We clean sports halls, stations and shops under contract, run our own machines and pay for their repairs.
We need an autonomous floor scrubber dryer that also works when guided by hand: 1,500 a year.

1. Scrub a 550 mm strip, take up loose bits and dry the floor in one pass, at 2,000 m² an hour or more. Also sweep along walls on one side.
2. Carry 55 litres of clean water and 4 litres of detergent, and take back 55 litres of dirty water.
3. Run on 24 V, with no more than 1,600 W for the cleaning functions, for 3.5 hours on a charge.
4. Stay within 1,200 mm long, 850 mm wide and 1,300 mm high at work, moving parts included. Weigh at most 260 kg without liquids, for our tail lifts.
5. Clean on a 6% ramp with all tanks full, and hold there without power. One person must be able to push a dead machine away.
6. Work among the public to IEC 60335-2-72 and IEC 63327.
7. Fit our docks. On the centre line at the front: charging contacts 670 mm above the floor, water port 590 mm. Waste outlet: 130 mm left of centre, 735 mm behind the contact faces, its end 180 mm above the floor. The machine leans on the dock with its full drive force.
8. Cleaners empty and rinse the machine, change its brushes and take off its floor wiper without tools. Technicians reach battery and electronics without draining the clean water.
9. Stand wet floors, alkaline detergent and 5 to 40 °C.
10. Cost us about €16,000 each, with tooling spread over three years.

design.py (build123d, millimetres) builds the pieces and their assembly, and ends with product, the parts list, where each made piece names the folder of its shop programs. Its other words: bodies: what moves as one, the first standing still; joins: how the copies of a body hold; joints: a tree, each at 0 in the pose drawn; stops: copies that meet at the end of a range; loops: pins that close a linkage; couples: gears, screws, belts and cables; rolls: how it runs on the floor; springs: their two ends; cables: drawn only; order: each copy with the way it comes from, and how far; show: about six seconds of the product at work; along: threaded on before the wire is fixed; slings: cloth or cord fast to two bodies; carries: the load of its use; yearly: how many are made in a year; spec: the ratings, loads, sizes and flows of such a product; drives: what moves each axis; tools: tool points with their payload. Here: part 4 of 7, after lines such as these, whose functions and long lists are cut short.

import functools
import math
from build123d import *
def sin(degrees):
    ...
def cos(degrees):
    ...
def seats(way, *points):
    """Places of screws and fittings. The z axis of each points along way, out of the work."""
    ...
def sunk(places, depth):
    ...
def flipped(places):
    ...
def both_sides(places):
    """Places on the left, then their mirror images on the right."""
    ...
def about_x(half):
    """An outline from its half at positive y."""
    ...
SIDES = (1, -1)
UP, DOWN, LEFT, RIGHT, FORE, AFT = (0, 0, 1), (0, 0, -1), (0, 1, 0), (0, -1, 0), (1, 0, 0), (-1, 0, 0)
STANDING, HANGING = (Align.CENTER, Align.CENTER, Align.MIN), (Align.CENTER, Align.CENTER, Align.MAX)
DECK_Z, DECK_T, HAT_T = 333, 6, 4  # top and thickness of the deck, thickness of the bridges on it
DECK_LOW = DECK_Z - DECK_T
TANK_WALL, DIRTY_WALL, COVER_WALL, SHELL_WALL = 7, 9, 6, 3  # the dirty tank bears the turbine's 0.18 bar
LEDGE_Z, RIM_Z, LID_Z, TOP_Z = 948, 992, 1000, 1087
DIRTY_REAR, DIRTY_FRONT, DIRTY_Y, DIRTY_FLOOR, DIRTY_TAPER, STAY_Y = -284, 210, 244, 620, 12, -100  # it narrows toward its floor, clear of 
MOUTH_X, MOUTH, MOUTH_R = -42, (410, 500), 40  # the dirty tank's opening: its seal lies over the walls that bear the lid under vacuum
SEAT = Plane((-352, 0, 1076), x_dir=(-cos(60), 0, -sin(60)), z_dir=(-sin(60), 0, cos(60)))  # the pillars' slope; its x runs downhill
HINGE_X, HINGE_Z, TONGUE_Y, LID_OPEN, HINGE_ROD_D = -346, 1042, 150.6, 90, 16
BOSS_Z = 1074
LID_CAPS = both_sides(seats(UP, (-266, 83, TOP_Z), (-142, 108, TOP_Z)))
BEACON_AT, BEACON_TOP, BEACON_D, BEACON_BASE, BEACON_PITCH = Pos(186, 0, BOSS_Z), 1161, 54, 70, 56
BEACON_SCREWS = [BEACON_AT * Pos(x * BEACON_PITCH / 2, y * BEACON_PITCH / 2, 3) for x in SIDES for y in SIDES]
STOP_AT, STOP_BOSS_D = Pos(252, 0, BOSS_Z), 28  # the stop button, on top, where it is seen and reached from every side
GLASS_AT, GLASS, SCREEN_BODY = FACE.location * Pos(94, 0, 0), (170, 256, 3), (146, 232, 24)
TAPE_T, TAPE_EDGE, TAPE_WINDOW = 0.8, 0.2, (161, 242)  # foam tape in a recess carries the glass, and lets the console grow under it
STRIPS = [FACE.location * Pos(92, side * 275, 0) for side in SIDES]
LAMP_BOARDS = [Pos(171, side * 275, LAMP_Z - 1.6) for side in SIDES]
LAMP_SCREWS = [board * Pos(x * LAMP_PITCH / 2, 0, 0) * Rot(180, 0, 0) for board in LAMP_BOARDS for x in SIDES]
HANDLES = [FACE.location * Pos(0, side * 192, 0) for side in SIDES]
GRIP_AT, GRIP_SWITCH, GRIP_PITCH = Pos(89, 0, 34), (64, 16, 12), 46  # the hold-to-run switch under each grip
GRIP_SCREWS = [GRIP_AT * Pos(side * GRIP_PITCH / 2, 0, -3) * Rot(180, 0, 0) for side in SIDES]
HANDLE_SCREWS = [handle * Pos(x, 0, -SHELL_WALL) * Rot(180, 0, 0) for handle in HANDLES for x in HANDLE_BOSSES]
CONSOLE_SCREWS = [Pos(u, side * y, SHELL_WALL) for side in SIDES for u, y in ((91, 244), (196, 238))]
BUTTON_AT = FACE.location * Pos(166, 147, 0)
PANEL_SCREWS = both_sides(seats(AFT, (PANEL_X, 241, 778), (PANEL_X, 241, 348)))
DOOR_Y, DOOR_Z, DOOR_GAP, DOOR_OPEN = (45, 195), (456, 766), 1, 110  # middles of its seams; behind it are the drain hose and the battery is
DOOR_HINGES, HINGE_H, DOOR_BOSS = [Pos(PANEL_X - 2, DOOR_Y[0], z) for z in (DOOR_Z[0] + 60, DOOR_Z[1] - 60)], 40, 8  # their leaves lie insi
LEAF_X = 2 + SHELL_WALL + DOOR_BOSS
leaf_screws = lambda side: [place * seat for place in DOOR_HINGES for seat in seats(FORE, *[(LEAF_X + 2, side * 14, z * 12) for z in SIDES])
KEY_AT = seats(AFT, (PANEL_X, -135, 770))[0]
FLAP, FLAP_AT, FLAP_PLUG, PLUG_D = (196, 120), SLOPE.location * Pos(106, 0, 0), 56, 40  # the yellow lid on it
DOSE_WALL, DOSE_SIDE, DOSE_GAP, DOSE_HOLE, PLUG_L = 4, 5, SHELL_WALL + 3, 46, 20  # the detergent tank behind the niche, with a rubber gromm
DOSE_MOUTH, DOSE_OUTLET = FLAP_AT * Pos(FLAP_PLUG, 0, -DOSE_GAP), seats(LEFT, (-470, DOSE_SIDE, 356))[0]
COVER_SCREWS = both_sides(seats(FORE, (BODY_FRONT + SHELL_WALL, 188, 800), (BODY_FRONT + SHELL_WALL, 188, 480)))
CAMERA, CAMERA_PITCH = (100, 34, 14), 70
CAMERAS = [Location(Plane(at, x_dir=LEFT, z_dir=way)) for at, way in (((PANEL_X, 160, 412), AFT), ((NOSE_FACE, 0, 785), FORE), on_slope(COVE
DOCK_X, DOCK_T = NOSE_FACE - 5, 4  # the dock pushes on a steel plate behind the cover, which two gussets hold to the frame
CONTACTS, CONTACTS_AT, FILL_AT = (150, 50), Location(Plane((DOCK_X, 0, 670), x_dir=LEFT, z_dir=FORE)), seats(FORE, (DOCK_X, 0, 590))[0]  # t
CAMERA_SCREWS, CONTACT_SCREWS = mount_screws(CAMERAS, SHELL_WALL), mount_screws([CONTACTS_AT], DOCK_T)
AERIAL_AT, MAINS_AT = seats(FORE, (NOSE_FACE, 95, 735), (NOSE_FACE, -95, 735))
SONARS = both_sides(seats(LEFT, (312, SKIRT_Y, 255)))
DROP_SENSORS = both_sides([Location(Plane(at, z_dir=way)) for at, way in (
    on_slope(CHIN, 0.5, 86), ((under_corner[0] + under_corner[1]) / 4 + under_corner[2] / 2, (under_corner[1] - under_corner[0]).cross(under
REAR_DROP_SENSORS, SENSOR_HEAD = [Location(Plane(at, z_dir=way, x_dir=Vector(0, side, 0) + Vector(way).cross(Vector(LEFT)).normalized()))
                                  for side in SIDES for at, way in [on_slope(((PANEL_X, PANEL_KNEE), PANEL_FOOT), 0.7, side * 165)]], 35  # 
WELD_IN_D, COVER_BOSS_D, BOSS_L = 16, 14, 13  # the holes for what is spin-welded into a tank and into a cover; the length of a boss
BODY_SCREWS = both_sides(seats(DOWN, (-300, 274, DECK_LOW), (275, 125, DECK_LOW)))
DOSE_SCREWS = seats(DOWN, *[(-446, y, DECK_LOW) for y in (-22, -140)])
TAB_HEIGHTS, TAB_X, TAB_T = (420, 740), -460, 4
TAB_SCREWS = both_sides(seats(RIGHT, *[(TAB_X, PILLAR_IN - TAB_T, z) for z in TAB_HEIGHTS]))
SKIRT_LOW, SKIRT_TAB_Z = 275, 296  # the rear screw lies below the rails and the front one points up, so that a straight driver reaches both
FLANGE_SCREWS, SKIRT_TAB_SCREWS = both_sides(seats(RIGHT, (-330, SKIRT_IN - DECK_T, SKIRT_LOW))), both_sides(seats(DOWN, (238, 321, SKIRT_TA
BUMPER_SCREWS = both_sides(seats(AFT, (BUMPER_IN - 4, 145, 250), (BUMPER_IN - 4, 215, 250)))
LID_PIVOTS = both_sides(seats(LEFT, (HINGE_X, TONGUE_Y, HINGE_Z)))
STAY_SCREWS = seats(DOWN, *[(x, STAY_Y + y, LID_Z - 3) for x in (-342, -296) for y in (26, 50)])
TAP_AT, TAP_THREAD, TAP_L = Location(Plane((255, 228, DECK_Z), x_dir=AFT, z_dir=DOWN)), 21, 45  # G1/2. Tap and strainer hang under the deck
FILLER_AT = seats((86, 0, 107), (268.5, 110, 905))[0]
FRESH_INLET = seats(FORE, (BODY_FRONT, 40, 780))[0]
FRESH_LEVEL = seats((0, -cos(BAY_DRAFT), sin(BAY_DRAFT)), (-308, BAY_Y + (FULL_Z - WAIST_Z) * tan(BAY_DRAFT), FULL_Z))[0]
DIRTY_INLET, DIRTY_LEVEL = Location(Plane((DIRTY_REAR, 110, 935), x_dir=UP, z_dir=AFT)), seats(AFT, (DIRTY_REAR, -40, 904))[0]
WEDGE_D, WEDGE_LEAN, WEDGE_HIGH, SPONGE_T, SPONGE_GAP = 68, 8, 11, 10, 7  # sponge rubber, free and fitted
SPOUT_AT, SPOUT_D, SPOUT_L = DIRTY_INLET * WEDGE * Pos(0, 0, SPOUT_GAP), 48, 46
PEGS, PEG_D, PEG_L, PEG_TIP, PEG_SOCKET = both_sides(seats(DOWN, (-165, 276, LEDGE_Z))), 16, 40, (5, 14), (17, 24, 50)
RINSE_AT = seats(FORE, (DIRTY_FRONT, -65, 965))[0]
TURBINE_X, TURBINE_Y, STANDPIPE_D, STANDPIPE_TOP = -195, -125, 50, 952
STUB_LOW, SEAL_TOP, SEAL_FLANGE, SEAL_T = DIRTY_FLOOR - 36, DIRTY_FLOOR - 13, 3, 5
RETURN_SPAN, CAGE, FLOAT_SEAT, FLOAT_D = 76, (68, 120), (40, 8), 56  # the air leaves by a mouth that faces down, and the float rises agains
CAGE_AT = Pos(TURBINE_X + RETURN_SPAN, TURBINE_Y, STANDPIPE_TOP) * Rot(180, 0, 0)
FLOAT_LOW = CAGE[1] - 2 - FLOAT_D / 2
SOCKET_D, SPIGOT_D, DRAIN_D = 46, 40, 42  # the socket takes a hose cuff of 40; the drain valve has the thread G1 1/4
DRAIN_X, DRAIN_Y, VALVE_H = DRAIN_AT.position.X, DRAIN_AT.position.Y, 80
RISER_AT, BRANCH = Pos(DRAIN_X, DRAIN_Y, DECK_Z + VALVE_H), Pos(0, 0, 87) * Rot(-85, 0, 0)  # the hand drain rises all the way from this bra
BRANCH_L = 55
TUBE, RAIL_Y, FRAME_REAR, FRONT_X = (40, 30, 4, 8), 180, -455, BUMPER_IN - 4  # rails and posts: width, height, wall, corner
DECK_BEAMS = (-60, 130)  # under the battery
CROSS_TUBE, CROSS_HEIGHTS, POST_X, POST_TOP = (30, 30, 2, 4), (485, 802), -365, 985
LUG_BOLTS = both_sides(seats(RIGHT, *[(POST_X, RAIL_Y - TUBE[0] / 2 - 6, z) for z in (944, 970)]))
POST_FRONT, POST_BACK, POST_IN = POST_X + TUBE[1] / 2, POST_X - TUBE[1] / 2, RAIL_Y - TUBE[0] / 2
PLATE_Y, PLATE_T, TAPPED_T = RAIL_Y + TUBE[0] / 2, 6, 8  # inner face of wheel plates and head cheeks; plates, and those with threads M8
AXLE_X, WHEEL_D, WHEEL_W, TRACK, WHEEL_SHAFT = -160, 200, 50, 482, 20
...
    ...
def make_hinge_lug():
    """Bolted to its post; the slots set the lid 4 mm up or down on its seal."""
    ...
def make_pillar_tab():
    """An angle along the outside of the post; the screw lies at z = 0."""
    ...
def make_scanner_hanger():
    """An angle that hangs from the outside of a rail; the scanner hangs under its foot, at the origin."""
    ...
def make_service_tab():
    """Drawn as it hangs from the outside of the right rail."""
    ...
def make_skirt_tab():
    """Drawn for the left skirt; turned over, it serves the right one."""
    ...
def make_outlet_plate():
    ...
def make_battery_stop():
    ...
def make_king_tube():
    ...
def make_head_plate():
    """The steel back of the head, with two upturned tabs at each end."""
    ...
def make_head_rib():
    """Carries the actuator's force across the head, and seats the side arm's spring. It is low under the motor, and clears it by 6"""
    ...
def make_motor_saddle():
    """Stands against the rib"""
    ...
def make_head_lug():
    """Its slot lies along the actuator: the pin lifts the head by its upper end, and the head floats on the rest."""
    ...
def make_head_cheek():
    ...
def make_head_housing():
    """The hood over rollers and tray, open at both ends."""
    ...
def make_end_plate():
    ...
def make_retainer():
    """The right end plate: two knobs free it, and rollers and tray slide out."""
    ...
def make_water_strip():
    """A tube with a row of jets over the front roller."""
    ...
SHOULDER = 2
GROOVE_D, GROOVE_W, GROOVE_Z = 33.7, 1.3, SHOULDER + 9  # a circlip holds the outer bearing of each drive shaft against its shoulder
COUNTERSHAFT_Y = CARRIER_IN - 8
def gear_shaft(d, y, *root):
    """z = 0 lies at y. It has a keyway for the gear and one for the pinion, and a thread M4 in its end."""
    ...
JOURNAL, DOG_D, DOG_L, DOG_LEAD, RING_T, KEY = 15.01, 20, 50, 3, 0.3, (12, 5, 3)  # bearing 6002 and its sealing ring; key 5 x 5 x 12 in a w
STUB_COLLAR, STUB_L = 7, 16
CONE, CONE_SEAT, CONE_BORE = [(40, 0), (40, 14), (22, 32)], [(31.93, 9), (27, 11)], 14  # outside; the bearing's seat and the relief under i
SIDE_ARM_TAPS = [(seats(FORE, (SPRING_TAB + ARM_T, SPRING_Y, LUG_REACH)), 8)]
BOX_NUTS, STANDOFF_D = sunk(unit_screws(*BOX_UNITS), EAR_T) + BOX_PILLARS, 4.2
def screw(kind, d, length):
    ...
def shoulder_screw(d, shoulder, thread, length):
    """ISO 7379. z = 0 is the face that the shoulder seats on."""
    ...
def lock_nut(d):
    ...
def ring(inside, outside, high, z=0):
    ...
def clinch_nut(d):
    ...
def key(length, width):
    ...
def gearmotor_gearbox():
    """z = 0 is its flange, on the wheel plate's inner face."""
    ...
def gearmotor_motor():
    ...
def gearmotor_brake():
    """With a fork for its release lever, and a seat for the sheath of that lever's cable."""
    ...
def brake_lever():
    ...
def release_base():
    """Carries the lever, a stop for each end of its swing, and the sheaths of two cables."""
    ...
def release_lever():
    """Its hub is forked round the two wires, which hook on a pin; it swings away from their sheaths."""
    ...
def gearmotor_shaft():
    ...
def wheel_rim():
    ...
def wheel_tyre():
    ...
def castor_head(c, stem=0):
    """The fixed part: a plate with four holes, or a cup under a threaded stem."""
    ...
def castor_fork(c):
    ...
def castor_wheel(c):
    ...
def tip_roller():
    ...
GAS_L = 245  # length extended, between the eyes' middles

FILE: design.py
def check_rope():
    """Stops the open lid, so that the gas spring is never pulled."""
    ways = [Vector(side * cos(35), sin(35)) for side in SIDES]
    eyes = [Vector(0, 0), Vector(STAY_LENGTH, 0)]
    with BuildPart() as rope:
        with BuildLine() as line:
            Spline(eyes[0] + ways[0] * 18, (STAY_LENGTH / 2, ROPE_BOW), eyes[1] + ways[1] * 18, tangents=(ways[0], -ways[1]))
        with BuildSketch(Plane(line.line @ 0, z_dir=ways[0])):
            Circle(1.5)
        sweep(path=line.line)
        with BuildSketch():
            for eye, way in zip(eyes, ways):
                with Locations(Location(Plane(eye, x_dir=way, z_dir=UP))):
                    Circle(7.5)
                    Rectangle(22, 6, align=(Align.MIN, Align.CENTER))
                    Circle(4, mode=Mode.SUBTRACT)
        extrude(amount=0.75, both=True)
    return rope.part

def brush_motor():
    """z = 0 is its flange."""
    with BuildPart() as motor:
        rod(MOTOR_D, -MOTOR_L, 0)
        chamfer(motor.edges().sort_by(Axis.Z)[0], 6)
        with Locations((0, 0, 25 - MOTOR_L)):  # vents of its fan
            with PolarLocations(MOTOR_D / 2, 14):
                Box(8, 8, 26, mode=Mode.SUBTRACT)
        rod(MOTOR_PILOT - 0.04, 0, 4)
        rod(14.1, -40, 4, Mode.SUBTRACT)
        holes([Pos(x * 32, y * 32) for x in SIDES for y in SIDES], 6, 12)
    return motor.part


def saddle_strip():
    with BuildPart() as strip:
        with BuildSketch():
            with Locations(GEAR_AXES[0]):
                Circle(SADDLE_R)
                Circle(SADDLE_R - SADDLE_PAD, mode=Mode.SUBTRACT)
                Rectangle(52, 2 * SADDLE_R, align=(Align.CENTER, Align.MAX), mode=Mode.INTERSECT)
        extrude(amount=RIB_T)
    return strip.part


def brush_motor_shaft():
    shoulder = GEAR_COVER_T - 0.3
    return gear_shaft(MOTOR_SHAFT, CARRIER_IN - GEAR_COVER_T, (0, -39.9), (14, -39.9), (14, shoulder), (MOTOR_SHAFT, shoulder))


def toothed_pulley(teeth, bore, hub, recess=0):
    """For a belt of 3 mm pitch; z = 0 is the middle of the belt."""
    tip, half = teeth * BELT_PITCH / (2 * math.pi) - 0.38, BELT_W / 2 + 0.75
    with BuildPart() as pulley:
        with BuildSketch():
            Circle(tip)
            with PolarLocations(tip - 0.4, teeth):
                Rectangle(1.8, 2.1, mode=Mode.SUBTRACT)
        extrude(amount=half, both=True)
        for z in (-half - 1, half) if recess else (-half - 1,):  # the pinion is open outward: belt and pulley slide off together
            rod(2 * tip + 4, z, z + 1)
        rod(hub, CARRIER_OUT - SHOULDER - BELT_Y, -half)
        rod(bore, -20, 20, Mode.SUBTRACT)
        if recess:
            rod(recess, SHAFT_END + 0.5 - BELT_Y, 20, Mode.SUBTRACT)
        reach, width = (bore / 2 + 2.3, KEY[1]) if recess else GEAR_KEYWAY
        block((0, reach), (-width / 2, width / 2), (-20, 20), Mode.SUBTRACT)
    return pulley.part


def on_belt(s, h):
    """The point h outside the pitch line, s along it."""
    s %= BELT_PITCH * BELT_TEETH
    for centre, r, normal, length, wrap in BELT_RUNS:
        if s <= length + 1e-3:
            break
        s -= length
    turn, along = (normal - s / r, 0) if wrap else (normal, s)
    return centre.X + (r + h) * math.cos(turn) + along * math.sin(turn), centre.Y + (r + h) * math.sin(turn) - along * math.cos(turn)


def toothed_belt():
    """The pinion lies at the origin, the pulley along x."""
    inside = outline([on_belt((k + 0.5) * BELT_PITCH + u, h) for k in range(BELT_TEETH) for u, h in ((-1, -0.38), (-0.5, -1.5), (0.5, -1.5), (1, -0.38))])
    starts = [sum(run[3] for run in BELT_RUNS[:k]) for k in range(len(BELT_RUNS))]
    with BuildPart() as belt:
        with BuildSketch():
            with BuildLine():
                for start, end, (*_, length, wrap) in list(zip(starts, starts[1:] + starts[:1], BELT_RUNS))[::-1]:
                    a, middle, b = (on_belt(s, BELT_BACK) for s in (end, start + length / 2, start))
                    ThreePointArc(a, middle, b) if wrap else Line(a, b)
            make_face()
            add(inside, mode=Mode.SUBTRACT)
        extrude(amount=BELT_W / 2, both=True)
    return belt.part


def jockey_hub():
    body = turned((0, 0), (21, 0), (21, 2.6), (18, 2.6), (18, JOCKEY_L - 0.6), (21, JOCKEY_L - 0.6), (21, JOCKEY_L), (0, JOCKEY_L))
    with BuildPart() as hub:
        add(body)
        holes([Pos(JOCKEY_THROW, 0, JOCKEY_L)], 6.2, JOCKEY_L)
    return hub.part


def roller_brush():
    """Rows of bristles on a plastic core, with a slotted socket at the driven end and a tapered one for the idler cone at the other. Both have a lead-in."""
    end, cone, dog = ROLLER_L / 2, STUB_COLLAR - HOOD_Y + END_PLAY, CARRIER_IN - DOG_L - END_PLAY
    drive = turned((0, dog), (DOG_D + 0.2, dog), (DOG_D + 0.2, end - 3), (DOG_D + 6, end), (0, end))
    idle = turned((0, -end), (CONE[0][0] + 5, -end), *[(d + 0.3, cone + z) for d, z in CONE], (0, cone + CONE[-1][1]))
    with BuildPart() as roller:
        with BuildSketch():
            with PolarLocations(36, 18):
                Rectangle(30, 7)
            Circle(ROLLER_D / 2, mode=Mode.INTERSECT)
            Circle(27)
        extrude(amount=end, both=True)
        add([drive, idle], mode=Mode.SUBTRACT)
        block((-19, 19), (-3.5, 3.5), (DOG_Y - 4 - END_PLAY, ROLLER_L), Mode.SUBTRACT)
    return roller.part


SIDE_SHAFT_END = -78


def side_motor():
    with BuildPart() as motor:
        block((-22, 22), (-24, 36), (-42, 0))
        fillet(motor.edges().filter_by(Axis.Z), 6)
        with Locations(Pos(0, 36, -21) * Rot(-90, 0, 0)):
            Cylinder(20, 72, align=STANDING)
        rod(10.1, -42, -12, Mode.SUBTRACT)
        holes([Pos(x * 14, y * 14) for x in SIDES for y in SIDES], 5, 10)
    return motor.part


def side_motor_shaft():
    with BuildPart() as shaft:
        rod(10, SIDE_SHAFT_END, -12.1)
        block((4, 6), (-5, 5), (SIDE_SHAFT_END, -54), Mode.SUBTRACT)  # the flat that drives the brush
        rod(5, SIDE_SHAFT_END, SIDE_SHAFT_END + 12, Mode.SUBTRACT)
    return shaft.part


def side_brush():
    floor = -SIDE_BRUSH_AT.position.Z
    hub = turned((0, -54), (36, -54), (92, -70), (92, -80), (40, -80), (40, SIDE_SHAFT_END - 3), (0, SIDE_SHAFT_END - 3))
    with BuildPart() as tuft:
        with BuildSketch(Plane.XY.offset(-76)):
            with Locations((38, 0)):
                Circle(4)
        with BuildSketch(Plane.XY.offset(floor)):
            with Locations((SIDE_BRUSH_D / 2 - 7, 0)):
                Circle(7)
        loft()
    with BuildPart() as brush:
        add(hub)
        with PolarLocations(0, 18):
            add(tuft.part)
        with BuildSketch(Plane.XY.offset(SIDE_SHAFT_END)):
            Circle(5.03)
            with Locations((5.03, 0)):
                Rectangle(2, 12, mode=Mode.SUBTRACT)
        extrude(amount=30, mode=Mode.SUBTRACT)
        rod(5.5, -90, -70, Mode.SUBTRACT)
    return brush.part


DATA_PORT = -180


def sponge_pad(width, length):
    """Sticks on z = 0."""
    return flat(about_x([(-width / 2, length / 2), (width / 2, length / 2)]), SPONGE_T)


def battery():
    with BuildPart() as module:
        Box(*BATTERY, align=STANDING)
        fillet(module.edges().filter_by(Axis.Z) + module.edges().group_by(Axis.Z)[-1], 5)
        with Locations(*[(0, y, BATTERY[2]) for y in (-150, 150)]):  # terminals
            Cylinder(10, 12, align=STANDING)
        with Locations((0, DATA_PORT, BATTERY[2])):
            Cylinder(7, 12, align=STANDING)
    return module.part


def unit(name):
    """A case with an ear at each end, and what marks its kind."""
    length, width, height = UNITS[name][0]
    round_top = name.endswith("scanner") or name in ("Water valve", "Dosing pump")
    with BuildPart() as case:
        with BuildSketch():
            RectangleRounded(length, width, 4)
        extrude(amount=height * (0.6 if round_top else 1))
        if round_top:  # scanner's window, coil or motor
            with Locations((0, 0, height * 0.6)):
                Cone(width / 2 - 1, width / 2 - 4, height * 0.4, align=STANDING)
        elif length >= 130:  # cooling fins
            with Locations((0, 0, height)):
                with GridLocations(12, 0, int(length / 12) - 1, 1):
                    Box(6, width, 14, mode=Mode.SUBTRACT)
        block((-length / 2 - 12, length / 2 + 12), (-9, 9), (0, EAR_T))
        holes([Pos(side * (length / 2 + 6), 0, EAR_T) for side in SIDES], 4.5, EAR_T)
        if name in ("Water pump", "Flow meter"):  # hose barbs
            with Locations(Pos(0, 0, BARB_Z) * Rot(90, 0, 0)):
                Cylinder(6, width + 16)
        if name == "Isolator":  # neck and knob
            rod(KNOB_D, -50, 0)
            block((-17, 17), (-4, 4), (-72, -50))
    return case.part


def fan():
    side, frame, mat = FAN
    with BuildPart() as part:
        with BuildSketch():
            RectangleRounded(side, side, 4)
            with GridLocations(FAN_PITCH, FAN_PITCH, 2, 2):
                Circle(2.25, mode=Mode.SUBTRACT)
        extrude(amount=frame)
        rod(side, frame, frame + mat)
        rod(side - 4, 0, frame + mat, Mode.SUBTRACT)
        rod(32, 0, frame)
        with PolarLocations(0, 2, angular_range=180):
            Box(side - 2, 4, 3, align=STANDING)
        with Locations((0, 0, frame + mat)):
            with PolarLocations(0, 6, angular_range=180):
                Box(side - 2, 1.5, 2, align=HANGING)
    return part.part


def hinge_leaf(side):
    """A cranked leaf of a door hinge about z: the door's (1) has the middle knuckle, the panel's (-1) the outer two, the pin and the stop."""
    half, third = HINGE_H / 2, HINGE_H / 6
    spans = [(0.2 - third, third - 0.2)] if side > 0 else [(-half, -third), (third, half)]
    with BuildPart() as leaf:
        block((LEAF_X, LEAF_X + 2), (side, side * 22), (-half, half))
        for low, high in spans:
            block((0, LEAF_X), (side, side * 3), (low, high))
            rod(8, low, high)
        if side > 0:
            rod(3.1, -half, half, Mode.SUBTRACT)
        else:
            rod(3, -half, half)
            for reach, (low, high) in ((4.2, (-third, third)), *[(0, span) for span in spans]):
                with Locations(Rot(0, 0, DOOR_OPEN) * Pos(reach, 3, low)):
                    Box(6 - reach, 1.5, high - low, align=Align.MIN)
        holes([DOOR_HINGES[0].inverse() * place for place in leaf_screws(side)[:2]], 3.2, 2)
    return leaf.part


def turbine():
    fan, inlet = SEAL_TOP - SEAL_FLANGE - TURBINE_AT.position.Z, STANDPIPE_D + 2 * SEAL_T
    body = turned((0, fan - 170), (84, fan - 170), (100, fan - 160), (100, fan - 80), (140, fan - 80), (140, fan - 14), (112, fan), (inlet, fan), (inlet, fan - 40), (0, fan - 40))
    with BuildPart() as part:
        add(body)
        with PolarLocations(TURBINE_EARS - 12, 3, 90):
            Box(42, 18, 4, align=STANDING)
        with Locations((0, 0, fan - 100)):  # its motor draws the bay's air in here, and blows it down a hose
            with PolarLocations(50, 12):
                Box(8, 10, 24, mode=Mode.SUBTRACT)
        rod(38, fan - 190, fan - 170)
        rod(34, fan - 190, fan - 160, Mode.SUBTRACT)
        holes([TURBINE_AT.inverse() * mount * Pos(0, 0, 4) for mount in TURBINE_MOUNTS], 4.5, 4)
        with Locations(Pos(30, 40, fan - 40) * Rot(-90, 0, 0)):  # exhaust, for a hose of 38 bore
            Cylinder(19, 50, align=STANDING)
            Cylinder(17, 50, align=STANDING, mode=Mode.SUBTRACT)
    return part.part


def lip_seal(pipe):
    """Sits in a socket whose rim lies on z = 0, and takes a pipe that may slide in it."""
    socket = pipe + 2 * SEAL_T
    return turned((pipe + 8, SEAL_FLANGE), (socket + 6, SEAL_FLANGE), (socket + 6, 0), (socket + 0.2, 0), (socket + 0.2, -12), (pipe + 4, -12), (pipe - 2.6, -8), (pipe - 2.6, -5))


def mouth_grommet():
    """Lines the detergent tank's mouth; its lips follow the wall."""
    low = -DOSE_WALL
    return turned((PLUG_D + 3, 1.5), (DOSE_HOLE + 6, 1.5), (DOSE_HOLE + 6, 0), (DOSE_HOLE, 0), (DOSE_HOLE, low), (DOSE_HOLE + 6, low), (DOSE_HOLE + 4, low - 2), (PLUG_D + 1, low - 2), (PLUG_D - 0.8, low + 1), (PLUG_D - 0.8, -1))


def suction_spout():
    """Its flange stands on z = 0 and carries the sponge ring."""
    return turned((40, 0), (WEDGE_D, 0), (WEDGE_D, 3), (SPOUT_D, 3), (SPOUT_D, 17), (38, 19), (38, SPOUT_L), (33, SPOUT_L), (33, 16))


PUSH_FIT, CLIP_FIT = 0.2, 0.08  # of soft plastic on a pipe, and of the hose's clip


def collar_slits(d, low):
    """Eight slits from low up a push-on collar: its fingers spring, and a hand pulls it off."""
    with Locations((0, 0, low)):
        with PolarLocations(d / 2, 8):
            Box(12, 2, 12, align=STANDING, mode=Mode.SUBTRACT)


def strainer(socket, d, length):
    """A slotted cup that is pushed 14 deep on a pipe."""
    cup = turned((socket, 0), (socket + 6, 0), (socket + 6, 14), (d, 24), (d, length), (0, length), (0, length - 2), (d - 4, length - 2), (d - 4, 26), (socket - 6, 17), (socket - 6, 14), (socket, 14))
    with BuildPart() as part:
        add(cup)
        with Locations((0, 0, (length + 22) / 2)):
            with PolarLocations(d / 2, 16):
                Box(8, 4, length - 36, mode=Mode.SUBTRACT)
        collar_slits(socket, 0)
    return part.part


def float_cage():
    """A hood on the standpipe leads over to a mouth that faces down, and the cage hangs under this; z points down."""
    (d, length), (mouth, seat) = CAGE, FLOAT_SEAT
    cup = turned((mouth, 0), (d, 0), (d, length), (0, length), (0, length - 2), (d - 4, length - 2), (d - 4, 2), (mouth + 4, 2), (mouth + 4, seat), (mouth, seat))
    socket = ring(STANDPIPE_D - PUSH_FIT, STANDPIPE_D + 6, 14)
    with BuildPart() as cage:
        add(cup)
        with Locations((0, 0, length / 2 + 2)):
            with PolarLocations(d / 2, 16):
                Box(8, 7, length - 16, mode=Mode.SUBTRACT)
        for wall, mode in ((0, Mode.ADD), (2, Mode.SUBTRACT)):
            with BuildSketch(Plane.XY.offset(-wall)):
                with Locations((-RETURN_SPAN / 2, 0)):
                    SlotCenterToCenter(RETURN_SPAN, 58 - 2 * wall)
            extrude(amount=2 * wall - 34, mode=mode)
        with Locations((-RETURN_SPAN, 0)):
            add(socket)
            collar_slits(STANDPIPE_D, 2)
        holes(HERE, mouth, 2)
        holes([Pos(-RETURN_SPAN, 0)], STANDPIPE_D - 6, 2)
    return cage.part


def float_ball():
    with BuildPart() as ball:
        Sphere(FLOAT_D / 2)
    return ball.part


def drain_valve():
    """Empties the tank into the dock. It is drawn shut."""
    case = unit("Drain valve")
    with BuildPart() as valve:
        add(case)
        block((-22, 22), (28, 62), (8, 58))  # its motor
        rod(38, -30, 0)
        for d, low, high in ((32, -30, 38), (32, 42, VALVE_H), (DRAIN_D, VALVE_H - 18, VALVE_H)):
            rod(d, low, high, Mode.SUBTRACT)
    return valve.part


def drain_riser():
    top, socket = SEAL_TOP - SEAL_FLANGE - RISER_AT.position.Z, SPIGOT_D + 2 * SEAL_T
    skin = turned((0, -16), (DRAIN_D, -16), (DRAIN_D, 0), (54, 0), (54, 6), (DRAIN_D, 6), (DRAIN_D, top - 48), (socket + 6, top - 40), (socket + 6, top), (0, top))
    room = turned((0, -16), (DRAIN_D - 6, -16), (DRAIN_D - 6, top - 46), (socket, top - 38), (socket, top), (0, top))
    with BuildPart() as riser:
        for body, d, mode in ((skin, 32, Mode.ADD), (room, 27, Mode.SUBTRACT)):
            add(body, mode=mode)
            with Locations(BRANCH):
                Cylinder(d / 2, BRANCH_L, align=STANDING, mode=mode)
    return riser.part


def drain_cuff():
    """With the housing of a plug cock, and a stop for each end of its quarter turn."""
    with BuildPart() as cuff:
        rod(CUFF_D, *CUFF_ENDS)
        with Locations(COCK):
            Cylinder(24, 46)
            with Locations((15, -9, 23), (-9, 15, 23)):
                Box(4, 4, 9, align=STANDING)
        holes([COCK * Pos(0, 0, 23)], 38.1, 42)
        rod(28, *CUFF_ENDS, Mode.SUBTRACT)
    return cuff.part


def drain_cock():
    """The plug with its lever, drawn shut."""
    with BuildPart() as plug:
        rod(38, -18.9, 23)
        rod(14, 23, 32)
        block((0, 48), (-7, 7), (26, 32))
        holes(seats(FORE, (20, 0, 0)), 25, 40)
    return plug.part


def drain_cap():
    top = CUFF_ENDS[1]
    return turned((CUFF_D, top - 12), (CUFF_D + 10, top - 12), (CUFF_D + 10, top + 4), (0, top + 4), (0, top), (CUFF_D, top))


def hose_clip():
    with BuildPart() as clip:
        with BuildSketch(Plane.YZ):
            Rectangle(24, 12, align=(Align.CENTER, Align.MIN))
            with Locations((0, CLIP_REACH)):
                Circle(CUFF_D / 2 + 2.5)
                Circle((CUFF_D - CLIP_FIT) / 2, mode=Mode.SUBTRACT)
                Rectangle(CUFF_D - 5, CUFF_D, align=(Align.CENTER, Align.MIN), mode=Mode.SUBTRACT)
        extrude(amount=10, both=True)
        rod(12, 4, CLIP_REACH, Mode.SUBTRACT)
        rod(6.6, 0, 4, Mode.SUBTRACT)
    return clip.part


def tank_fitting(outside, length, inside, bore=0):
    """A flanged fitting with a body outside the tank and a stem inside."""
    return turned((bore, -inside), (WELD_IN_D, -inside), (WELD_IN_D, 0), (28, 0), (28, 3), (outside, 3), (outside, length), (bore, length))


def tap():
    body = tank_fitting(TAP_THREAD, TAP_L, 5)
    with BuildPart() as part:
        add(body)
        block((-4, 4), (0, 14), (16, 24))
        block((-15, 15), (14, 18), (16, 24))  # handle
        rod(10, -5, TAP_L, Mode.SUBTRACT)
    return part.part


STRAINER_BARB = Pos(36, 0, TAP_L + 6)


def water_strainer():
    body = turned((TAP_THREAD, TAP_L - 12), (36, TAP_L - 12), (36, TAP_L + 16), (40, TAP_L + 16), (36, TAP_L + 55), (0, TAP_L + 55), (0, TAP_L + 52), (30, TAP_L + 52), (30, TAP_L + 1), (TAP_THREAD, TAP_L + 1))
    with BuildPart() as part:
        add(body)
        with Locations(STRAINER_BARB * Rot(0, 90, 0)):
            Cylinder(6, 20, align=HANGING)
            Cylinder(4, 24, align=HANGING, mode=Mode.SUBTRACT)
    return part.part


def grip_switch():
    """Hangs under z = 0 and feels the fingers round the grip."""
    length, width, high = GRIP_SWITCH
    with BuildPart() as part:
        with BuildSketch():
            RectangleRounded(length, width, 3)
        extrude(amount=-3)
        Box(GRIP_PITCH - 10, width, high, align=HANGING)
        holes([Pos(side * GRIP_PITCH / 2, 0) for side in SIDES], 3.2, 3)
    return part.part


def edge_seal():
    """Its channel grips the edge of the dirty tank's mouth; the lid squeezes its bulb by a quarter."""
    with BuildPart() as seal:
        for inner, outer, low, high in ((-2, 8, -DIRTY_WALL - 2, -DIRTY_WALL + 0.1), (-2, 0, -DIRTY_WALL, 0), (-2, 12, -0.1, (LID_Z - RIM_Z) / 0.75)):
            with BuildSketch(Plane.XY.offset(low)):
                for grow, mode in ((outer, Mode.ADD), (inner, Mode.SUBTRACT)):
                    RectangleRounded(MOUTH[0] + 2 * grow, MOUTH[1] + 2 * grow, MOUTH_R + grow, mode=mode)
            extrude(amount=high - low)
    return seal.part


def filler_cap():
    with BuildPart() as cap:
        rod(66, 4, 24)
        with Locations((0, 0, 16)):
            with PolarLocations(35, 10):
                Cylinder(5, 24, mode=Mode.SUBTRACT)
        rod(54, 4, 20, Mode.SUBTRACT)
    return cap.part


def camera(size=CAMERA):
    with BuildPart() as case:
        with BuildSketch():
            RectangleRounded(*size[:2], 8)
        extrude(amount=size[2])
        holes([Pos(x, 0, size[2]) for x in (-30, -8, 30)], 12, 1.5)  # lenses
        holes([Pos(side * CAMERA_PITCH / 2, 0, 0) * Rot(180, 0, 0) for side in SIDES], 4, 8)
    return case.part


def contact_block():
    with BuildPart() as part:
        with BuildSketch():
            RectangleRounded(*CONTACTS, 6)
        extrude(amount=12)
        with Locations((-40, 0, 12), (40, 0, 12)):
            Box(50, 30, 4, align=STANDING)
        holes([Pos(side * CAMERA_PITCH / 2, 0, 0) * Rot(180, 0, 0) for side in SIDES], 4, 8)
    return part.part


def panel_unit(d, length, *head):
    """A switch or port for a panel hole of d: its thread and body behind z = 0, its head of (diameter, z) in front."""
    return turned((0, -length), (d, -length), (d, 0), *head, (0, head[-1][1]))


def angled_sensor():
    body = panel_unit(22, 24, (26, 0), (26, 24))
    with BuildPart() as sensor:
        add(body)
        split(bisect_by=Plane(Pos(0, 0, 12) * Rot(0, SENSOR_HEAD, 0)), keep=Keep.BOTTOM)
    return sensor.part


def snap_in(d, *head):
    """A plug whose slotted sleeve snaps in behind the wall of a cover."""
    barb = -COVER_WALL - 0.2
    body = turned((0, 0), (d - 2.4, 0), (d - 2.4, barb - 4), (d - 1, barb - 4), (d + 0.8, barb), (d - 0.1, barb), (d - 0.1, 0), *head, (0, head[-1][1]))
    with BuildPart() as part:
        add(body)
        with PolarLocations(0, 2, angular_range=180):
            Box(d + 2, 2, 12, align=HANGING, mode=Mode.SUBTRACT)
    return part.part


def grommet(name):
    """Lines a hole in a sheet whose face lies on z = 0. A gland is shut but for a tight hole round each cable."""
    (place, *_), (length, width, r, t) = GROMMETS[name]
    with BuildPart() as part:
        for grow, low, high in ((3, -t - 1.5, -t), (0, -t, 0), (3, 0, 1.5)):
            with BuildSketch(Plane.XY.offset(low)):
                for by, mode in ((grow, Mode.ADD), (-1.5, Mode.SUBTRACT))[:1 if name in GLANDS else 2]:
                    RectangleRounded(length + 2 * by, width + 2 * by, r + by, mode=mode) if length != width else Circle(r + by, mode=mode)
            extrude(amount=high - low)
        for y, d in GLANDS.get(name, {}).values():
            holes([Pos(0, y - place.position.dot(Plane(place).y_dir), 1.5)], d, t + 3)
    return part.part


def touchscreen():
    with BuildPart() as screen:
        with BuildSketch():
            RectangleRounded(*GLASS[:2], 5)
        extrude(amount=GLASS[2])
        Box(*SCREEN_BODY, align=HANGING)
    return screen.part


def screen_tape():
    with BuildPart() as tape:
        with BuildSketch():
            RectangleRounded(GLASS[0] - 2 * TAPE_EDGE, GLASS[1] - 2 * TAPE_EDGE, 5)
            RectangleRounded(*TAPE_WINDOW, 5, mode=Mode.SUBTRACT)
        extrude(amount=-TAPE_T)
    return tape.part


def beacon_base():
    with BuildPart() as base:
        with BuildSketch():
            RectangleRounded(BEACON_BASE, BEACON_BASE, 7)
            with GridLocations(BEACON_PITCH, BEACON_PITCH, 2, 2):
                Circle(1.6, mode=Mode.SUBTRACT)
        extrude(amount=3)
        rod(BEACON_D + 4, 3, 26)
        rod(BEACON_D - 6, 26, 34)
    return base.part


def beacon_lens():
    """Its top is ridged with six prism rings."""
    top, pitch = BEACON_TOP - BOSS_Z, 6
    rings = [(BEACON_D - 14 - pitch * k - step, top - depth) for k in range(6) for step, depth in ((0, 0), (1, 0.7))]
    return turned((BEACON_D - 6, 34), (BEACON_D - 6, 26), (BEACON_D, 26), (BEACON_D - 5, top - 3), (BEACON_D - 11, top), *rings, (0, top), (0, top - 2), (BEACON_D - 9, top - 4))


def panel_nut(d, flats=0):
    with BuildPart() as nut:
        with BuildSketch():
            RegularPolygon((flats or d + 6) / 2, 6, major_radius=False)
            Circle(d / 2, mode=Mode.SUBTRACT)
        extrude(amount=4)
    return nut.part


# ---------------------------------------------------------------- where every piece sits


def lugs(eye, way, *ys):
    foot = eye - Vector(way) * LUG_REACH
    return [Location(Plane((foot.X, y, foot.Z), x_dir=Vector(way).cross(Vector(LEFT)), z_dir=LEFT)) for y in ys]


def pointing(eye, way):
    """Its z axis points along way, its y axis across the machine."""
    return [Location(Plane(eye, x_dir=(-way.Z, 0, way.X), z_dir=way))]


def plates(y, t=PLATE_T):
    """A left and a right plate with their inner faces at y."""
    return [at_y(y + t).location, at_y(-y).location]


def behind(places, grip):
    """Nuts, on screws that pass through grip."""
    return flipped(sunk(places, grip))


def on_console(places):
    return [SEAT.location * place for place in places]


def keyed(places, r, z=0):
    return [place * Plane((r, 0, z), x_dir=UP, z_dir=FORE).location for place in places]


HERE = [Location()]
FORK, KING_AT, STAY_WAY = EYE_W / 2 + 0.5, Pos(SWING_X, 0, YOKE_TOP), (STAY_HEAD - STAY_FOOT).normalized()
PIN_L = 30  # the actuators hang on shoulder screws that are 1 longer than their forks are wide, so that the nuts leave the forks alone
EYE_PIN = seats(RIGHT, (LIFT_TOP.X, PIN_L / 2, LIFT_TOP.Z))
HEAD_PIN = seats(RIGHT, (LIFT_FOOT.X, PIN_L / 2, LIFT_FOOT.Z))
HOIST_PIN = seats(LEFT, HOIST_TOP + Vector(RIGHT) * PIN_L / 2)
TRAIL_BOLT = seats(LEFT, (TRAIL_PIN[0], YOKE_Y + YOKE_T, TRAIL_PIN[1]))
STAY_PINS = seats(RIGHT, *[(eye.X, STAY_FACE, eye.Z) for eye in (STAY_FOOT, STAY_HEAD)])
STAY_AT = Location(Plane(STAY_HEAD, x_dir=-STAY_WAY, z_dir=LEFT))
HINGE_CAPS = [Location(Plane((HINGE_X, side * POST_IN, HINGE_Z), x_dir=(-side, 0, 0), z_dir=(0, side, 0))) for side in SIDES]
KING_TOP, ARM_TOP = sunk([KING_AT], -KING_TUBE - 2 - PIVOT_PLAY), sunk([ARM_AT], -ARM_HUB - 2 - PIVOT_PLAY)
STRIP_AT = Location(Plane((STRIP_X, 0, STRIP_Z), x_dir=UP, z_dir=LEFT))
GEARS = on_gears(CARRIER_IN)
MOTOR_AT = Location(Plane((GEAR_AXES[0][0], CARRIER_IN - GEAR_COVER_T, MOTOR_Z), x_dir=FORE, z_dir=LEFT))
BRAKE_LEVERS, FLOAT_AT, PRESS_SEAT = [drive * BRAKE_PIN for drive in DRIVES], CAGE_AT * Pos(0, 0, FLOAT_LOW), PRESS_AT * Pos(0, 0, PRESS_SPRING["fitted"])
on_handles = lambda places: on_console([handle * place for handle in HANDLES for place in places])
ROLLER_BEARINGS = on_rollers(CARRIER_IN) + on_rollers(CARRIER_OUT - SHOULDER - 9)
GEAR_BEARINGS = on_gears(CARRIER_IN + CHAMBER_DEPTH)
BUTTON = on_console([BUTTON_AT])
STOPS = [Location(Plane((STRAP_X + side * (BATTERY[0] + SPONGE_GAP), 0, DECK_Z), x_dir=UP, z_dir=(side, 0, 0))) for side in SIDES]
TRAIL_WASHERS = TRAIL_BOLT + behind(TRAIL_BOLT, 2 * (YOKE_Y + YOKE_T))

PLACES = {
    # frame
    "Deck": HERE, "Front plate": HERE, "Scanner hanger": HANGERS, "Service tab": [CLIP_TAB, plates(PLATE_Y)[1]], "Skirt tab": [Pos(0, 0, SKIRT_TAB_Z), Pos(0, 0, SKIRT_TAB_Z + TAB_T) * Rot(180, 0, 0)],
    "Rail": [Location(Plane((FRAME_REAR, side * RAIL_Y, DECK_LOW - TUBE[1] / 2), x_dir=LEFT, z_dir=FORE)) for side in SIDES],
    "Deck beam": [Location(Plane((x, -POST_IN, DECK_LOW - TUBE[1] / 2), x_dir=FORE, z_dir=LEFT)) for x in DECK_BEAMS],
    "Post": [Pos(POST_X, side * RAIL_Y, DECK_Z) * Rot(0, 0, -90) for side in SIDES],
    "Cross tube": [Location(Plane((POST_X, -POST_IN, z), x_dir=FORE, z_dir=LEFT)) for z in CROSS_HEIGHTS],
    "Pivot beam": [Location(Plane((SWING_X, -PLATE_Y, BEAM_Z), x_dir=AFT, z_dir=LEFT))],
    "King tube": [Pos(SWING_X, 0, BEAM_Z - KING_TUBE / 2)],
    "Cable guard": [Pos(x, 0, 0) for x in DECK_BEAMS], "Wheel plate": plates(PLATE_Y, TAPPED_T), "Castor cheek": plates(CHEEK_Y), "Castor plate": [CASTOR_AT], "Hinge lug": plates(POST_IN - PLATE_T),
    "Frame lug": lugs(LIFT_TOP, AFT, FORK, -FORK - LUG_T) + lugs(HOIST_TOP, AFT, HOIST_TOP.Y + FORK, HOIST_TOP.Y - FORK - LUG_T) + lugs(STAY_FOOT, FORE, STAY_FACE),
    "Pillar tab": [Pos(0, 0, z) * Rot(turn, 0, 0) for turn in (0, 180) for z in TAB_HEIGHTS],
    "Outlet plate": sunk([OUTLET_AT], 4), "Dock gusset": plates(CHEEK_Y), "Dock plate": [Plane.YZ.offset(DOCK_X - DOCK_T).location], "Spout bracket": [SPOUT_AT],
    "Battery stop": STOPS,
    # running gear
    **dict.fromkeys(("Wheel gearbox", "Wheel motor", "Wheel brake", "Wheel encoder", "Wheel shaft", "Wheel rim", "Tyre"), DRIVES),
    "Drive bolt": DRIVE_BOLTS, "Wheel key": keyed(DRIVES, WHEEL_SHAFT / 2 - 3.5, 38), "Wheel washer": sunk(DRIVES, -HUB_END), "Wheel screw": sunk(DRIVES, -HUB_END - 5),
    "Brake lever": BRAKE_LEVERS, "Release base": [RELEASE_AT], "Release lever": [RELEASE_AT], "Release screw": RELEASE_SCREWS,
    **dict.fromkeys(("Castor head", "Castor fork", "Castor wheel"), [CASTOR_AT]), "Castor bolt": CASTOR_BOLTS, "Tip roller": TIP_ROLLERS, "Tip roller pin": TIP_ROLLERS,

    # brush head
    "Head plate": HERE, "Head housing": HERE, "End plate": HERE, "Retainer": HERE, "Head cheek": plates(PLATE_Y, TAPPED_T), "Ear nut": EAR_NUTS, "Hood screw": HOOD_SCREWS,
    "Head lug": plates(FORK, LUG_T), "Head rib": [Location(Plane((SPRING_AT.position.X - RIB_T, 0, HEAD_TOP), x_dir=LEFT, z_dir=FORE))],
    **dict.fromkeys(("Motor saddle", "Saddle strip"), plates(SADDLE_Y - RIB_T / 2, RIB_T)[:1]),
    "Water strip": [STRIP_AT], "Strip nipple": [Pos(STRIP_X, NIPPLE_Y, STRIP_Z + 4)], "Strip plug": both_sides(seats(LEFT, (STRIP_X, CARRIER_IN, STRIP_Z))),
    "Debris tray": [Pos(TRAY_X, -TRAY_SHIFT, TRAY_TOP) * Rot(180, 0, 0)], "Tray pad": seats(RIGHT, (TRAY_X, HOOD_Y, TRAY_TOP - 16)), "Tray rail": HERE, "Rail screw": RAIL_SCREWS, "Rail nut": behind(RAIL_SCREWS, 3 + HOOD_WALL + RAIL_T),
    "Drive carrier": [at_y(CARRIER_OUT).location], "Belt cover": [at_y(CARRIER_OUT).location], "Gear cover": [at_y(CARRIER_IN).location],
    "Brush motor": [MOTOR_AT], "Brush motor shaft": on_gears(MOTOR_AT.position.Y)[:1], "Motor washer": sunk(MOTOR_SCREWS, WASHER_T), "Motor screw": MOTOR_SCREWS,
    "Reversing gear": GEARS, "Countershaft": on_gears(COUNTERSHAFT_Y)[1:], "Dowel sleeve": seats(RIGHT, *[(x, CARRIER_IN + DOWEL_L / 2, z) for x, z in DOWELS]),
    "Gear key": keyed(on_gears(GEAR_KEYS[0]) + on_gears(GEAR_KEYS[1]), 5 - GEAR_KEY[2]), "Pinion washer": on_gears(GEAR_END), "Pinion screw": on_gears(GEAR_END + 1),
    "Gear bearing cone": GEAR_BEARINGS, "Gear bearing cup": GEAR_BEARINGS, **dict.fromkeys(("Cover bearing cone", "Cover bearing cup"), on_gears(COUNTERSHAFT_Y)[1:]),
    "Pinion": PINIONS, "Pulley": PULLEYS, "Belt": BELTS, "Pulley key": keyed(on_rollers(KEY_Y), JOURNAL / 2 - KEY[2]),
    "Jockey hub": JOCKEYS, "Jockey roller": JOCKEYS, "Jockey screw": JOCKEY_SCREWS, "Belt cover washer": BELT_COVER_SCREWS, "Belt cover screw": sunk(BELT_COVER_SCREWS, -1),
    "Pulley washer": on_rollers(SHAFT_END + 0.5), "Pulley screw": on_rollers(SHAFT_END + 2.1),
    "Drive shaft": on_rollers(CARRIER_IN), "Sealing ring": on_rollers(CARRIER_IN), "Dog pin": keyed(on_rollers(DOG_Y), -18), "Shaft spacer": on_rollers(CARRIER_IN + 9),
    "Shaft bearing cone": ROLLER_BEARINGS, "Shaft bearing cup": ROLLER_BEARINGS, "Bearing circlip": on_rollers(CARRIER_OUT - GROOVE_Z - GROOVE_W), "Roller brush": on_rollers(0),
    "Idler stub": on_rollers(-HOOD_Y), "Stub screw": flipped(on_rollers(-CARRIER_IN)), **dict.fromkeys(("Idler bearing cone", "Idler bearing cup", "Idler cone"), on_rollers(STUB_COLLAR - HOOD_Y)),
    "Carrier washer": CARRIER_SCREWS, "Carrier screw": sunk(CARRIER_SCREWS, -WASHER_T), "Carrier foot screw": FOOT_SCREW, "Carrier foot nut": behind(FOOT_SCREW, CARRIER_T + END_T), "Retainer knob": RETAINER_KNOBS,
    "Wall roller": END_ROLLERS + [DEFLECTOR_AT], "Wall roller pin": END_ROLLERS + [DEFLECTOR_AT], "Wall roller nut": behind([DEFLECTOR_AT], END_T),
    # side brush
    "Arm post": [ARM_AT], "Side arm": [ARM_AT], "Arm hub": sunk([ARM_AT], -1), "Arm bush": flipped(sunk([ARM_AT], -1)) + sunk([ARM_AT], -ARM_HUB - 1),
    "Arm washer": ARM_TOP, "Arm screw": sunk(ARM_TOP, -1.5), "Arm buffer": [BUFFER_AT], "Arm buffer nut": behind([BUFFER_AT], 3), "Arm spring": [SPRING_AT],
    "Spring seat": behind([SPRING_AT], RIB_T) + [ARM_AT * SIDE_ARM_TAPS[0][0][0]],
    **dict.fromkeys(("Side motor", "Side motor shaft", "Side brush"), [SIDE_BRUSH_AT]), "Side motor screw": SIDE_MOTOR_SCREWS, "Side brush knob": behind([SIDE_BRUSH_AT], 3 - SIDE_SHAFT_END),
    # head lift
    "Lower link": LINKS[0], "Upper link": LINKS[1], "Link tube": behind([LINKS[1][0] * Pos(LINK_TUBE_AT, 0, 0)], LINK_T / 2),
    "Link bush": [link * Pos(x, 0, LINK_T / 2) for link in LINKS[0] + LINKS[1] for x in (0, LINK)], "Link screw": LINK_SCREWS,
    "Lift actuator": pointing(LIFT_TOP, LIFT_WAY), "Lift rod": pointing(LIFT_FOOT, LIFT_WAY), "Eye pin": EYE_PIN, "Eye washer": flipped(EYE_PIN + HOIST_PIN), "Eye nut": behind(EYE_PIN, 1),
    "Head pin": HEAD_PIN, "Head pin washer": flipped(HEAD_PIN), "Head pin nut": behind(HEAD_PIN, 1),
    # squeegee
    "King bush": flipped(sunk([KING_AT], -1 - PIVOT_PLAY)) + sunk(KING_TOP, 1), "Yoke": [KING_AT], "King pin": [KING_AT], "King washer": KING_TOP, "King screw": sunk(KING_TOP, -1.5),
    "Trail washer": TRAIL_WASHERS, "Trail bolt": sunk(TRAIL_WASHERS[:1], -WASHER_T), "Trail sleeve": behind(TRAIL_BOLT, YOKE_T), "Trail nut": sunk(TRAIL_WASHERS[1:], -WASHER_T),
    "Yoke tongue": [Pos(0, 0, PRESS_TOP)], "Press spring": [PRESS_AT], "Spring pilot": [PRESS_AT, *flipped([PRESS_SEAT])], "Pilot nut": behind([PRESS_AT], 3),
    **dict.fromkeys(("Trailing arm", "Squeegee bar", "Rear blade", "Front blade", "Rear band", "Front band"), HERE), "Blade screw": REAR_SCREWS + FRONT_SCREWS, "Bar knob": BAR_KNOBS,
    "Castor bracket": [CASTOR_EYES[0], CASTOR_EYES[1] * Pos(0, 0, 4) * Rot(180, 0, 0)], "Bracket screw": BRACKET_SCREWS,
    **dict.fromkeys(("Small castor head", "Small castor fork", "Small castor wheel"), SMALL_CASTORS), "Setting nut": sunk(CASTOR_EYES, -4),
    "Hoist actuator": pointing(HOIST_TOP, Vector(DOWN)), "Hoist rod": pointing(HOIST_TOP + Vector(DOWN) * HOIST_LENGTH, Vector(DOWN)), "Hoist pin": HOIST_PIN, "Hoist nut": behind(HOIST_PIN, 1),
    # battery, electrics, pumps and turbine
    **{name: places for name, (places, _) in GROMMETS.items()}, "Earth screw": [EARTH_AT],
    "Battery": BATTERIES, "Battery pad": flipped([Pos(STRAP_X, 0, STRAP_TOP - HAT_T)]), "Stop pad": [stop * Pos(10, 0, 0) * Rot(180, 0, 0) for stop in STOPS],
    "Strap pad": [Location(Plane((STRAP_X, side * (BATTERY[1] / 2 + SPONGE_GAP), DECK_Z + BATTERY[2] / 2), x_dir=FORE, z_dir=(0, -side, 0))) for side in SIDES], "Battery strap": HERE, "Turbine stand": HERE, "Deck screw": STRAP_SCREWS + STAND_SCREWS,
    "Turbine buffer": sunk(TURBINE_MOUNTS, 15), "Turbine": [TURBINE_AT], "Turbine screw": sunk(TURBINE_MOUNTS, -4), "Turbine seal": [Pos(TURBINE_X, TURBINE_Y, SEAL_TOP - SEAL_FLANGE)],
    "Electronics box": HERE, "Box cover": HERE, "Box screw": BOX_SCREWS, "Cover pillar": BOX_PILLARS, "Box cover screw": sunk(BOX_PILLARS, -BOX_DEPTH - BOX_T),
    "Box nut": behind(BOX_NUTS, BOX_T) + behind(FAN_SCREWS, FAN[1] + BOX_T), "Board post": sunk(BOARD_POSTS, 6 + BOX_T), "Control board": sunk([BOARD_AT], -6), "Board screw": sunk(BOARD_POSTS, -1.6),
    **{name: places for name, (_, *places) in UNITS.items()}, "Fan": [FAN_AT], "Fan screw": FAN_SCREWS, "Meter screw": unit_screws("Flow meter"),
    "Box unit screw": unit_screws(*BOX_UNITS), "Deck unit screw": unit_screws(*DECK_UNITS, *STRAP_UNITS), "Scanner screw": unit_screws("Front scanner", "Rear scanner"),
    # tanks
    "Fresh tank": HERE, "Body insert": BODY_HOLES[0][0], "Body screw": BODY_SCREWS,
    "Tap": [TAP_AT], "Strainer": [TAP_AT], "Fill nipple": [FRESH_INLET], "Filler neck": [FILLER_AT], "Filler cap": [FILLER_AT], "Level switch": [FRESH_LEVEL, DIRTY_LEVEL],
    "Peg socket": flipped(PEGS), "Tank peg": PEGS, "Suction spout": [SPOUT_AT], "Spout ring": [SPOUT_AT], "Spout nut": sunk([SPOUT_AT], -7),
    "Dirty tank": HERE, "Hose socket": [DIRTY_INLET], "Drain spigot": [Pos(DRAIN_X, DRAIN_Y, STUB_LOW)], "Rinse nozzle": [RINSE_AT], "Debris basket": behind([DIRTY_INLET], 10),
    "Drain riser": [RISER_AT], "Drain seal": [Pos(DRAIN_X, DRAIN_Y, SEAL_TOP - SEAL_FLANGE)], "Drain cuff": [CUFF_AT], "Drain cock": [CUFF_AT * COCK], "Drain cap": [CUFF_AT], "Hose clip": [CLIP_AT], "Clip screw": sunk([CLIP_AT], -4),
    "Standpipe": [Pos(TURBINE_X, TURBINE_Y, STUB_LOW)], "Float cage": [CAGE_AT], "Float ball": [FLOAT_AT], "Lid seal": [Pos(MOUTH_X, 0, RIM_Z)],
    "Detergent tank": HERE, "Detergent insert": DOSE_HOLES[2][0], "Detergent screw": DOSE_SCREWS, "Dosing nipple": [DOSE_OUTLET], "Mouth grommet": [DOSE_MOUTH], "Detergent lid": [FLAP_AT],
    # lid
    "Lug washer": LUG_BOLTS, "Lug bolt": sunk(LUG_BOLTS, -WASHER_T), "Lug nut": behind(LUG_BOLTS, PLATE_T + TUBE[0]),
    "Lid": HERE, "Hinge rod": seats(LEFT, (HINGE_X, 0, HINGE_Z)), "Lid pivot": LID_PIVOTS, "Lid bush": behind(HINGE_CAPS, PLATE_T), "Lid shim": LID_PIVOTS, "Hinge cap": HINGE_CAPS, "Hinge cap screw": [cap * Pos(0, -CAP_SCREW_DROP, 2.5) for cap in HINGE_CAPS],
    "Lid plug": LID_CAPS, "Beacon base": [BEACON_AT], "Beacon lens": [BEACON_AT], "Beacon screw": BEACON_SCREWS, "Stop boss": [STOP_AT], "Stop button": [STOP_AT],
    "Lid insert": sunk(STAY_SCREWS, 3), "Stay bracket": HERE, "Stay screw": STAY_SCREWS, "Stay rod": [STAY_AT * Pos(STAY_LENGTH - GAS_L, 0, 0)], "Stay tube": [STAY_AT], "Check rope": [STAY_AT * Pos(0, 0, STAY_FACE - STAY_Y - 0.85)],
    "Stay pin": STAY_PINS, "Stay nut": behind(STAY_PINS[:1], LUG_T) + behind(STAY_PINS[1:], 3),
    # covers
    "Left pillar": HERE, "Right pillar": HERE, "Left pillar insert": PILLAR_HOLES[1][0][0], "Right pillar insert": PILLAR_HOLES[-1][0][0], "Pillar screw": TAB_SCREWS + SKIRT_TAB_SCREWS, "Skirt screw": FLANGE_SCREWS,
    "Bumper": HERE, "Bumper insert": BUMPER_HOLES[0][0], "Bumper screw": BUMPER_SCREWS, "Sensor bush": SONARS + DROP_SENSORS, "Sonar": SONARS, "Drop sensor": DROP_SENSORS,
    "Front cover": HERE, "Front cover washer": COVER_SCREWS, "Front cover screw": sunk(COVER_SCREWS, -WASHER_T), "Front camera": CAMERAS[1:], "Dock contacts": [CONTACTS_AT], "Contact screw": CONTACT_SCREWS, "Front camera screw": CAMERA_SCREWS[2:],
    "Aerial": [AERIAL_AT], "Fill valve": [FILL_AT], "Mains inlet": [MAINS_AT], "Port nut": behind([FILL_AT], DOCK_T) + behind([AERIAL_AT, MAINS_AT] + REAR_DROP_SENSORS, SHELL_WALL),
    "Console": [SEAT.location], "Console washer": on_console(CONSOLE_SCREWS), "Console screw": on_console(sunk(CONSOLE_SCREWS, -WASHER_T)), "Handle": on_console(HANDLES), "Handle washer": on_console(HANDLE_SCREWS), "Handle screw": on_console(sunk(HANDLE_SCREWS, -1.2)), **dict.fromkeys(("Screen tape", "Touchscreen"), on_console([GLASS_AT])),
    "Grip switch": on_handles([GRIP_AT]), "Grip screw": on_handles(GRIP_SCREWS), "Light strip": on_console(STRIPS), "Lamp board": on_console(LAMP_BOARDS), "Lamp screw": on_console(LAMP_SCREWS), "Power button": BUTTON, "Button nut": behind(BUTTON, SHELL_WALL),
    "Rear panel": HERE, "Rear panel washer": PANEL_SCREWS, "Rear panel screw": sunk(PANEL_SCREWS, -WASHER_T), "Rear camera": CAMERAS[:1], "Rear camera screw": CAMERA_SCREWS[:2], "Key switch": [KEY_AT], "Key switch nut": behind([KEY_AT], SHELL_WALL),
    "Rear drop sensor": REAR_DROP_SENSORS, "Service door": HERE, "Panel leaf": DOOR_HINGES, "Door leaf": DOOR_HINGES, "Leaf screw": leaf_screws(1) + leaf_screws(-1),
}


def placed(name, piece):
    return [place * piece for place in PLACES[name]]


if __name__ == "__main__":
    assembly = Compound(children=[
        *placed("Deck", make_deck()),  # Deck
        *placed("Front plate", make_front_plate()),  # Front plate
        *placed("Scanner hanger", make_scanner_hanger()),  # Scanner hanger
        *placed("Service tab", make_service_tab()),  # Service tab
        *placed("Skirt tab", make_skirt_tab()),  # Skirt tab
        *placed("Rail", make_rail()),  # Rail
        *placed("Deck beam", make_deck_beam()),  # Deck beam
        *placed("Cable guard", make_cable_guard()),  # Cable guard
        *placed("Post", make_post()),  # Post
        *placed("Cross tube", make_cross_tube()),  # Cross tube
        *placed("Pivot beam", make_pivot_beam()),  # Pivot beam
        *placed("King tube", make_king_tube()),  # King tube
        *placed("Wheel plate", make_wheel_plate()),  # Wheel plate
        *placed("Castor cheek", make_castor_cheek()),  # Castor cheek
        *placed("Castor plate", make_castor_plate()),  # Castor plate
        *placed("Hinge lug", make_hinge_lug()),  # Hinge lug
        *placed("Lug washer", ring(6.4, 12, WASHER_T)),  # Lug washer
        *placed("Lug bolt", screw("cap", 6, 55)),  # Lug bolt
        *placed("Lug nut", lock_nut(6)),  # Lug nut
        *placed("Frame lug", make_lug()),  # Frame lug
        *placed("Pillar tab", make_pillar_tab()),  # Pillar tab
        *placed("Outlet plate", make_outlet_plate()),  # Outlet plate
        *placed("Dock gusset", make_dock_gusset()),  # Dock gusset
        *placed("Dock plate", make_dock_plate()),  # Dock plate
        *placed("Spout bracket", make_spout_bracket()),  # Spout bracket
        *placed("Battery stop", make_battery_stop()),  # Battery stop
        *placed("Wheel gearbox", gearmotor_gearbox()),  # Wheel gearbox
        *placed("Wheel motor", gearmotor_motor()),  # Wheel motor
        *placed("Wheel brake", gearmotor_brake()),  # Wheel brake
        *placed("Brake lever", brake_lever()),  # Brake lever
        *placed("Release base", release_base()),  # Release base
        *placed("Release lever", release_lever()),  # Release lever
        *placed("Release screw", screw("button", 6, 10)),  # Release screw
        *placed("Wheel encoder", turned((0, -185), (46, -185), (50, -183), (50, -167), (0, -167))),  # Wheel encoder
        *placed("Wheel shaft", gearmotor_shaft()),  # Wheel shaft
        *placed("Wheel rim", wheel_rim()),  # Wheel rim
        *placed("Tyre", wheel_tyre()),  # Tyre
        *placed("Drive bolt", screw("cap", 8, 20)),  # Drive bolt
        *placed("Wheel key", key(32, 6)),  # Wheel key
        *placed("Wheel washer", ring(8.4, 28, 5)),  # Wheel washer
        *placed("Wheel screw", screw("cap", 8, 25)),  # Wheel screw
        *placed("Castor head", castor_head(CASTOR)),  # Castor head
        *placed("Castor fork", castor_fork(CASTOR)),  # Castor fork
        *placed("Castor wheel", castor_wheel(CASTOR)),  # Castor wheel
        *placed("Castor bolt", screw("hex", 8, 12)),  # Castor bolt
        *placed("Tip roller", tip_roller()),  # Tip roller
        *placed("Tip roller pin", shoulder_screw(10, 20, 8, 13)),  # Tip roller pin
        *placed("Head plate", make_head_plate()),  # Head plate
        *placed("Head housing", make_head_housing()),  # Head housing
        *placed("End plate", make_end_plate()),  # End plate
        *placed("Retainer", make_retainer()),  # Retainer
        *placed("Head cheek", make_head_cheek()),  # Head cheek
        *placed("Hood screw", screw("tapping", 5.5, 16)),  # Hood screw
        *placed("Head lug", make_head_lug()),  # Head lug
        *placed("Head rib", make_head_rib()),  # Head rib
        *placed("Motor saddle", make_motor_saddle()),  # Motor saddle
        *placed("Saddle strip", saddle_strip()),  # Saddle strip
        *placed("Ear nut", clinch_nut(6)),  # Ear nut
        *placed("Water strip", make_water_strip()),  # Water strip
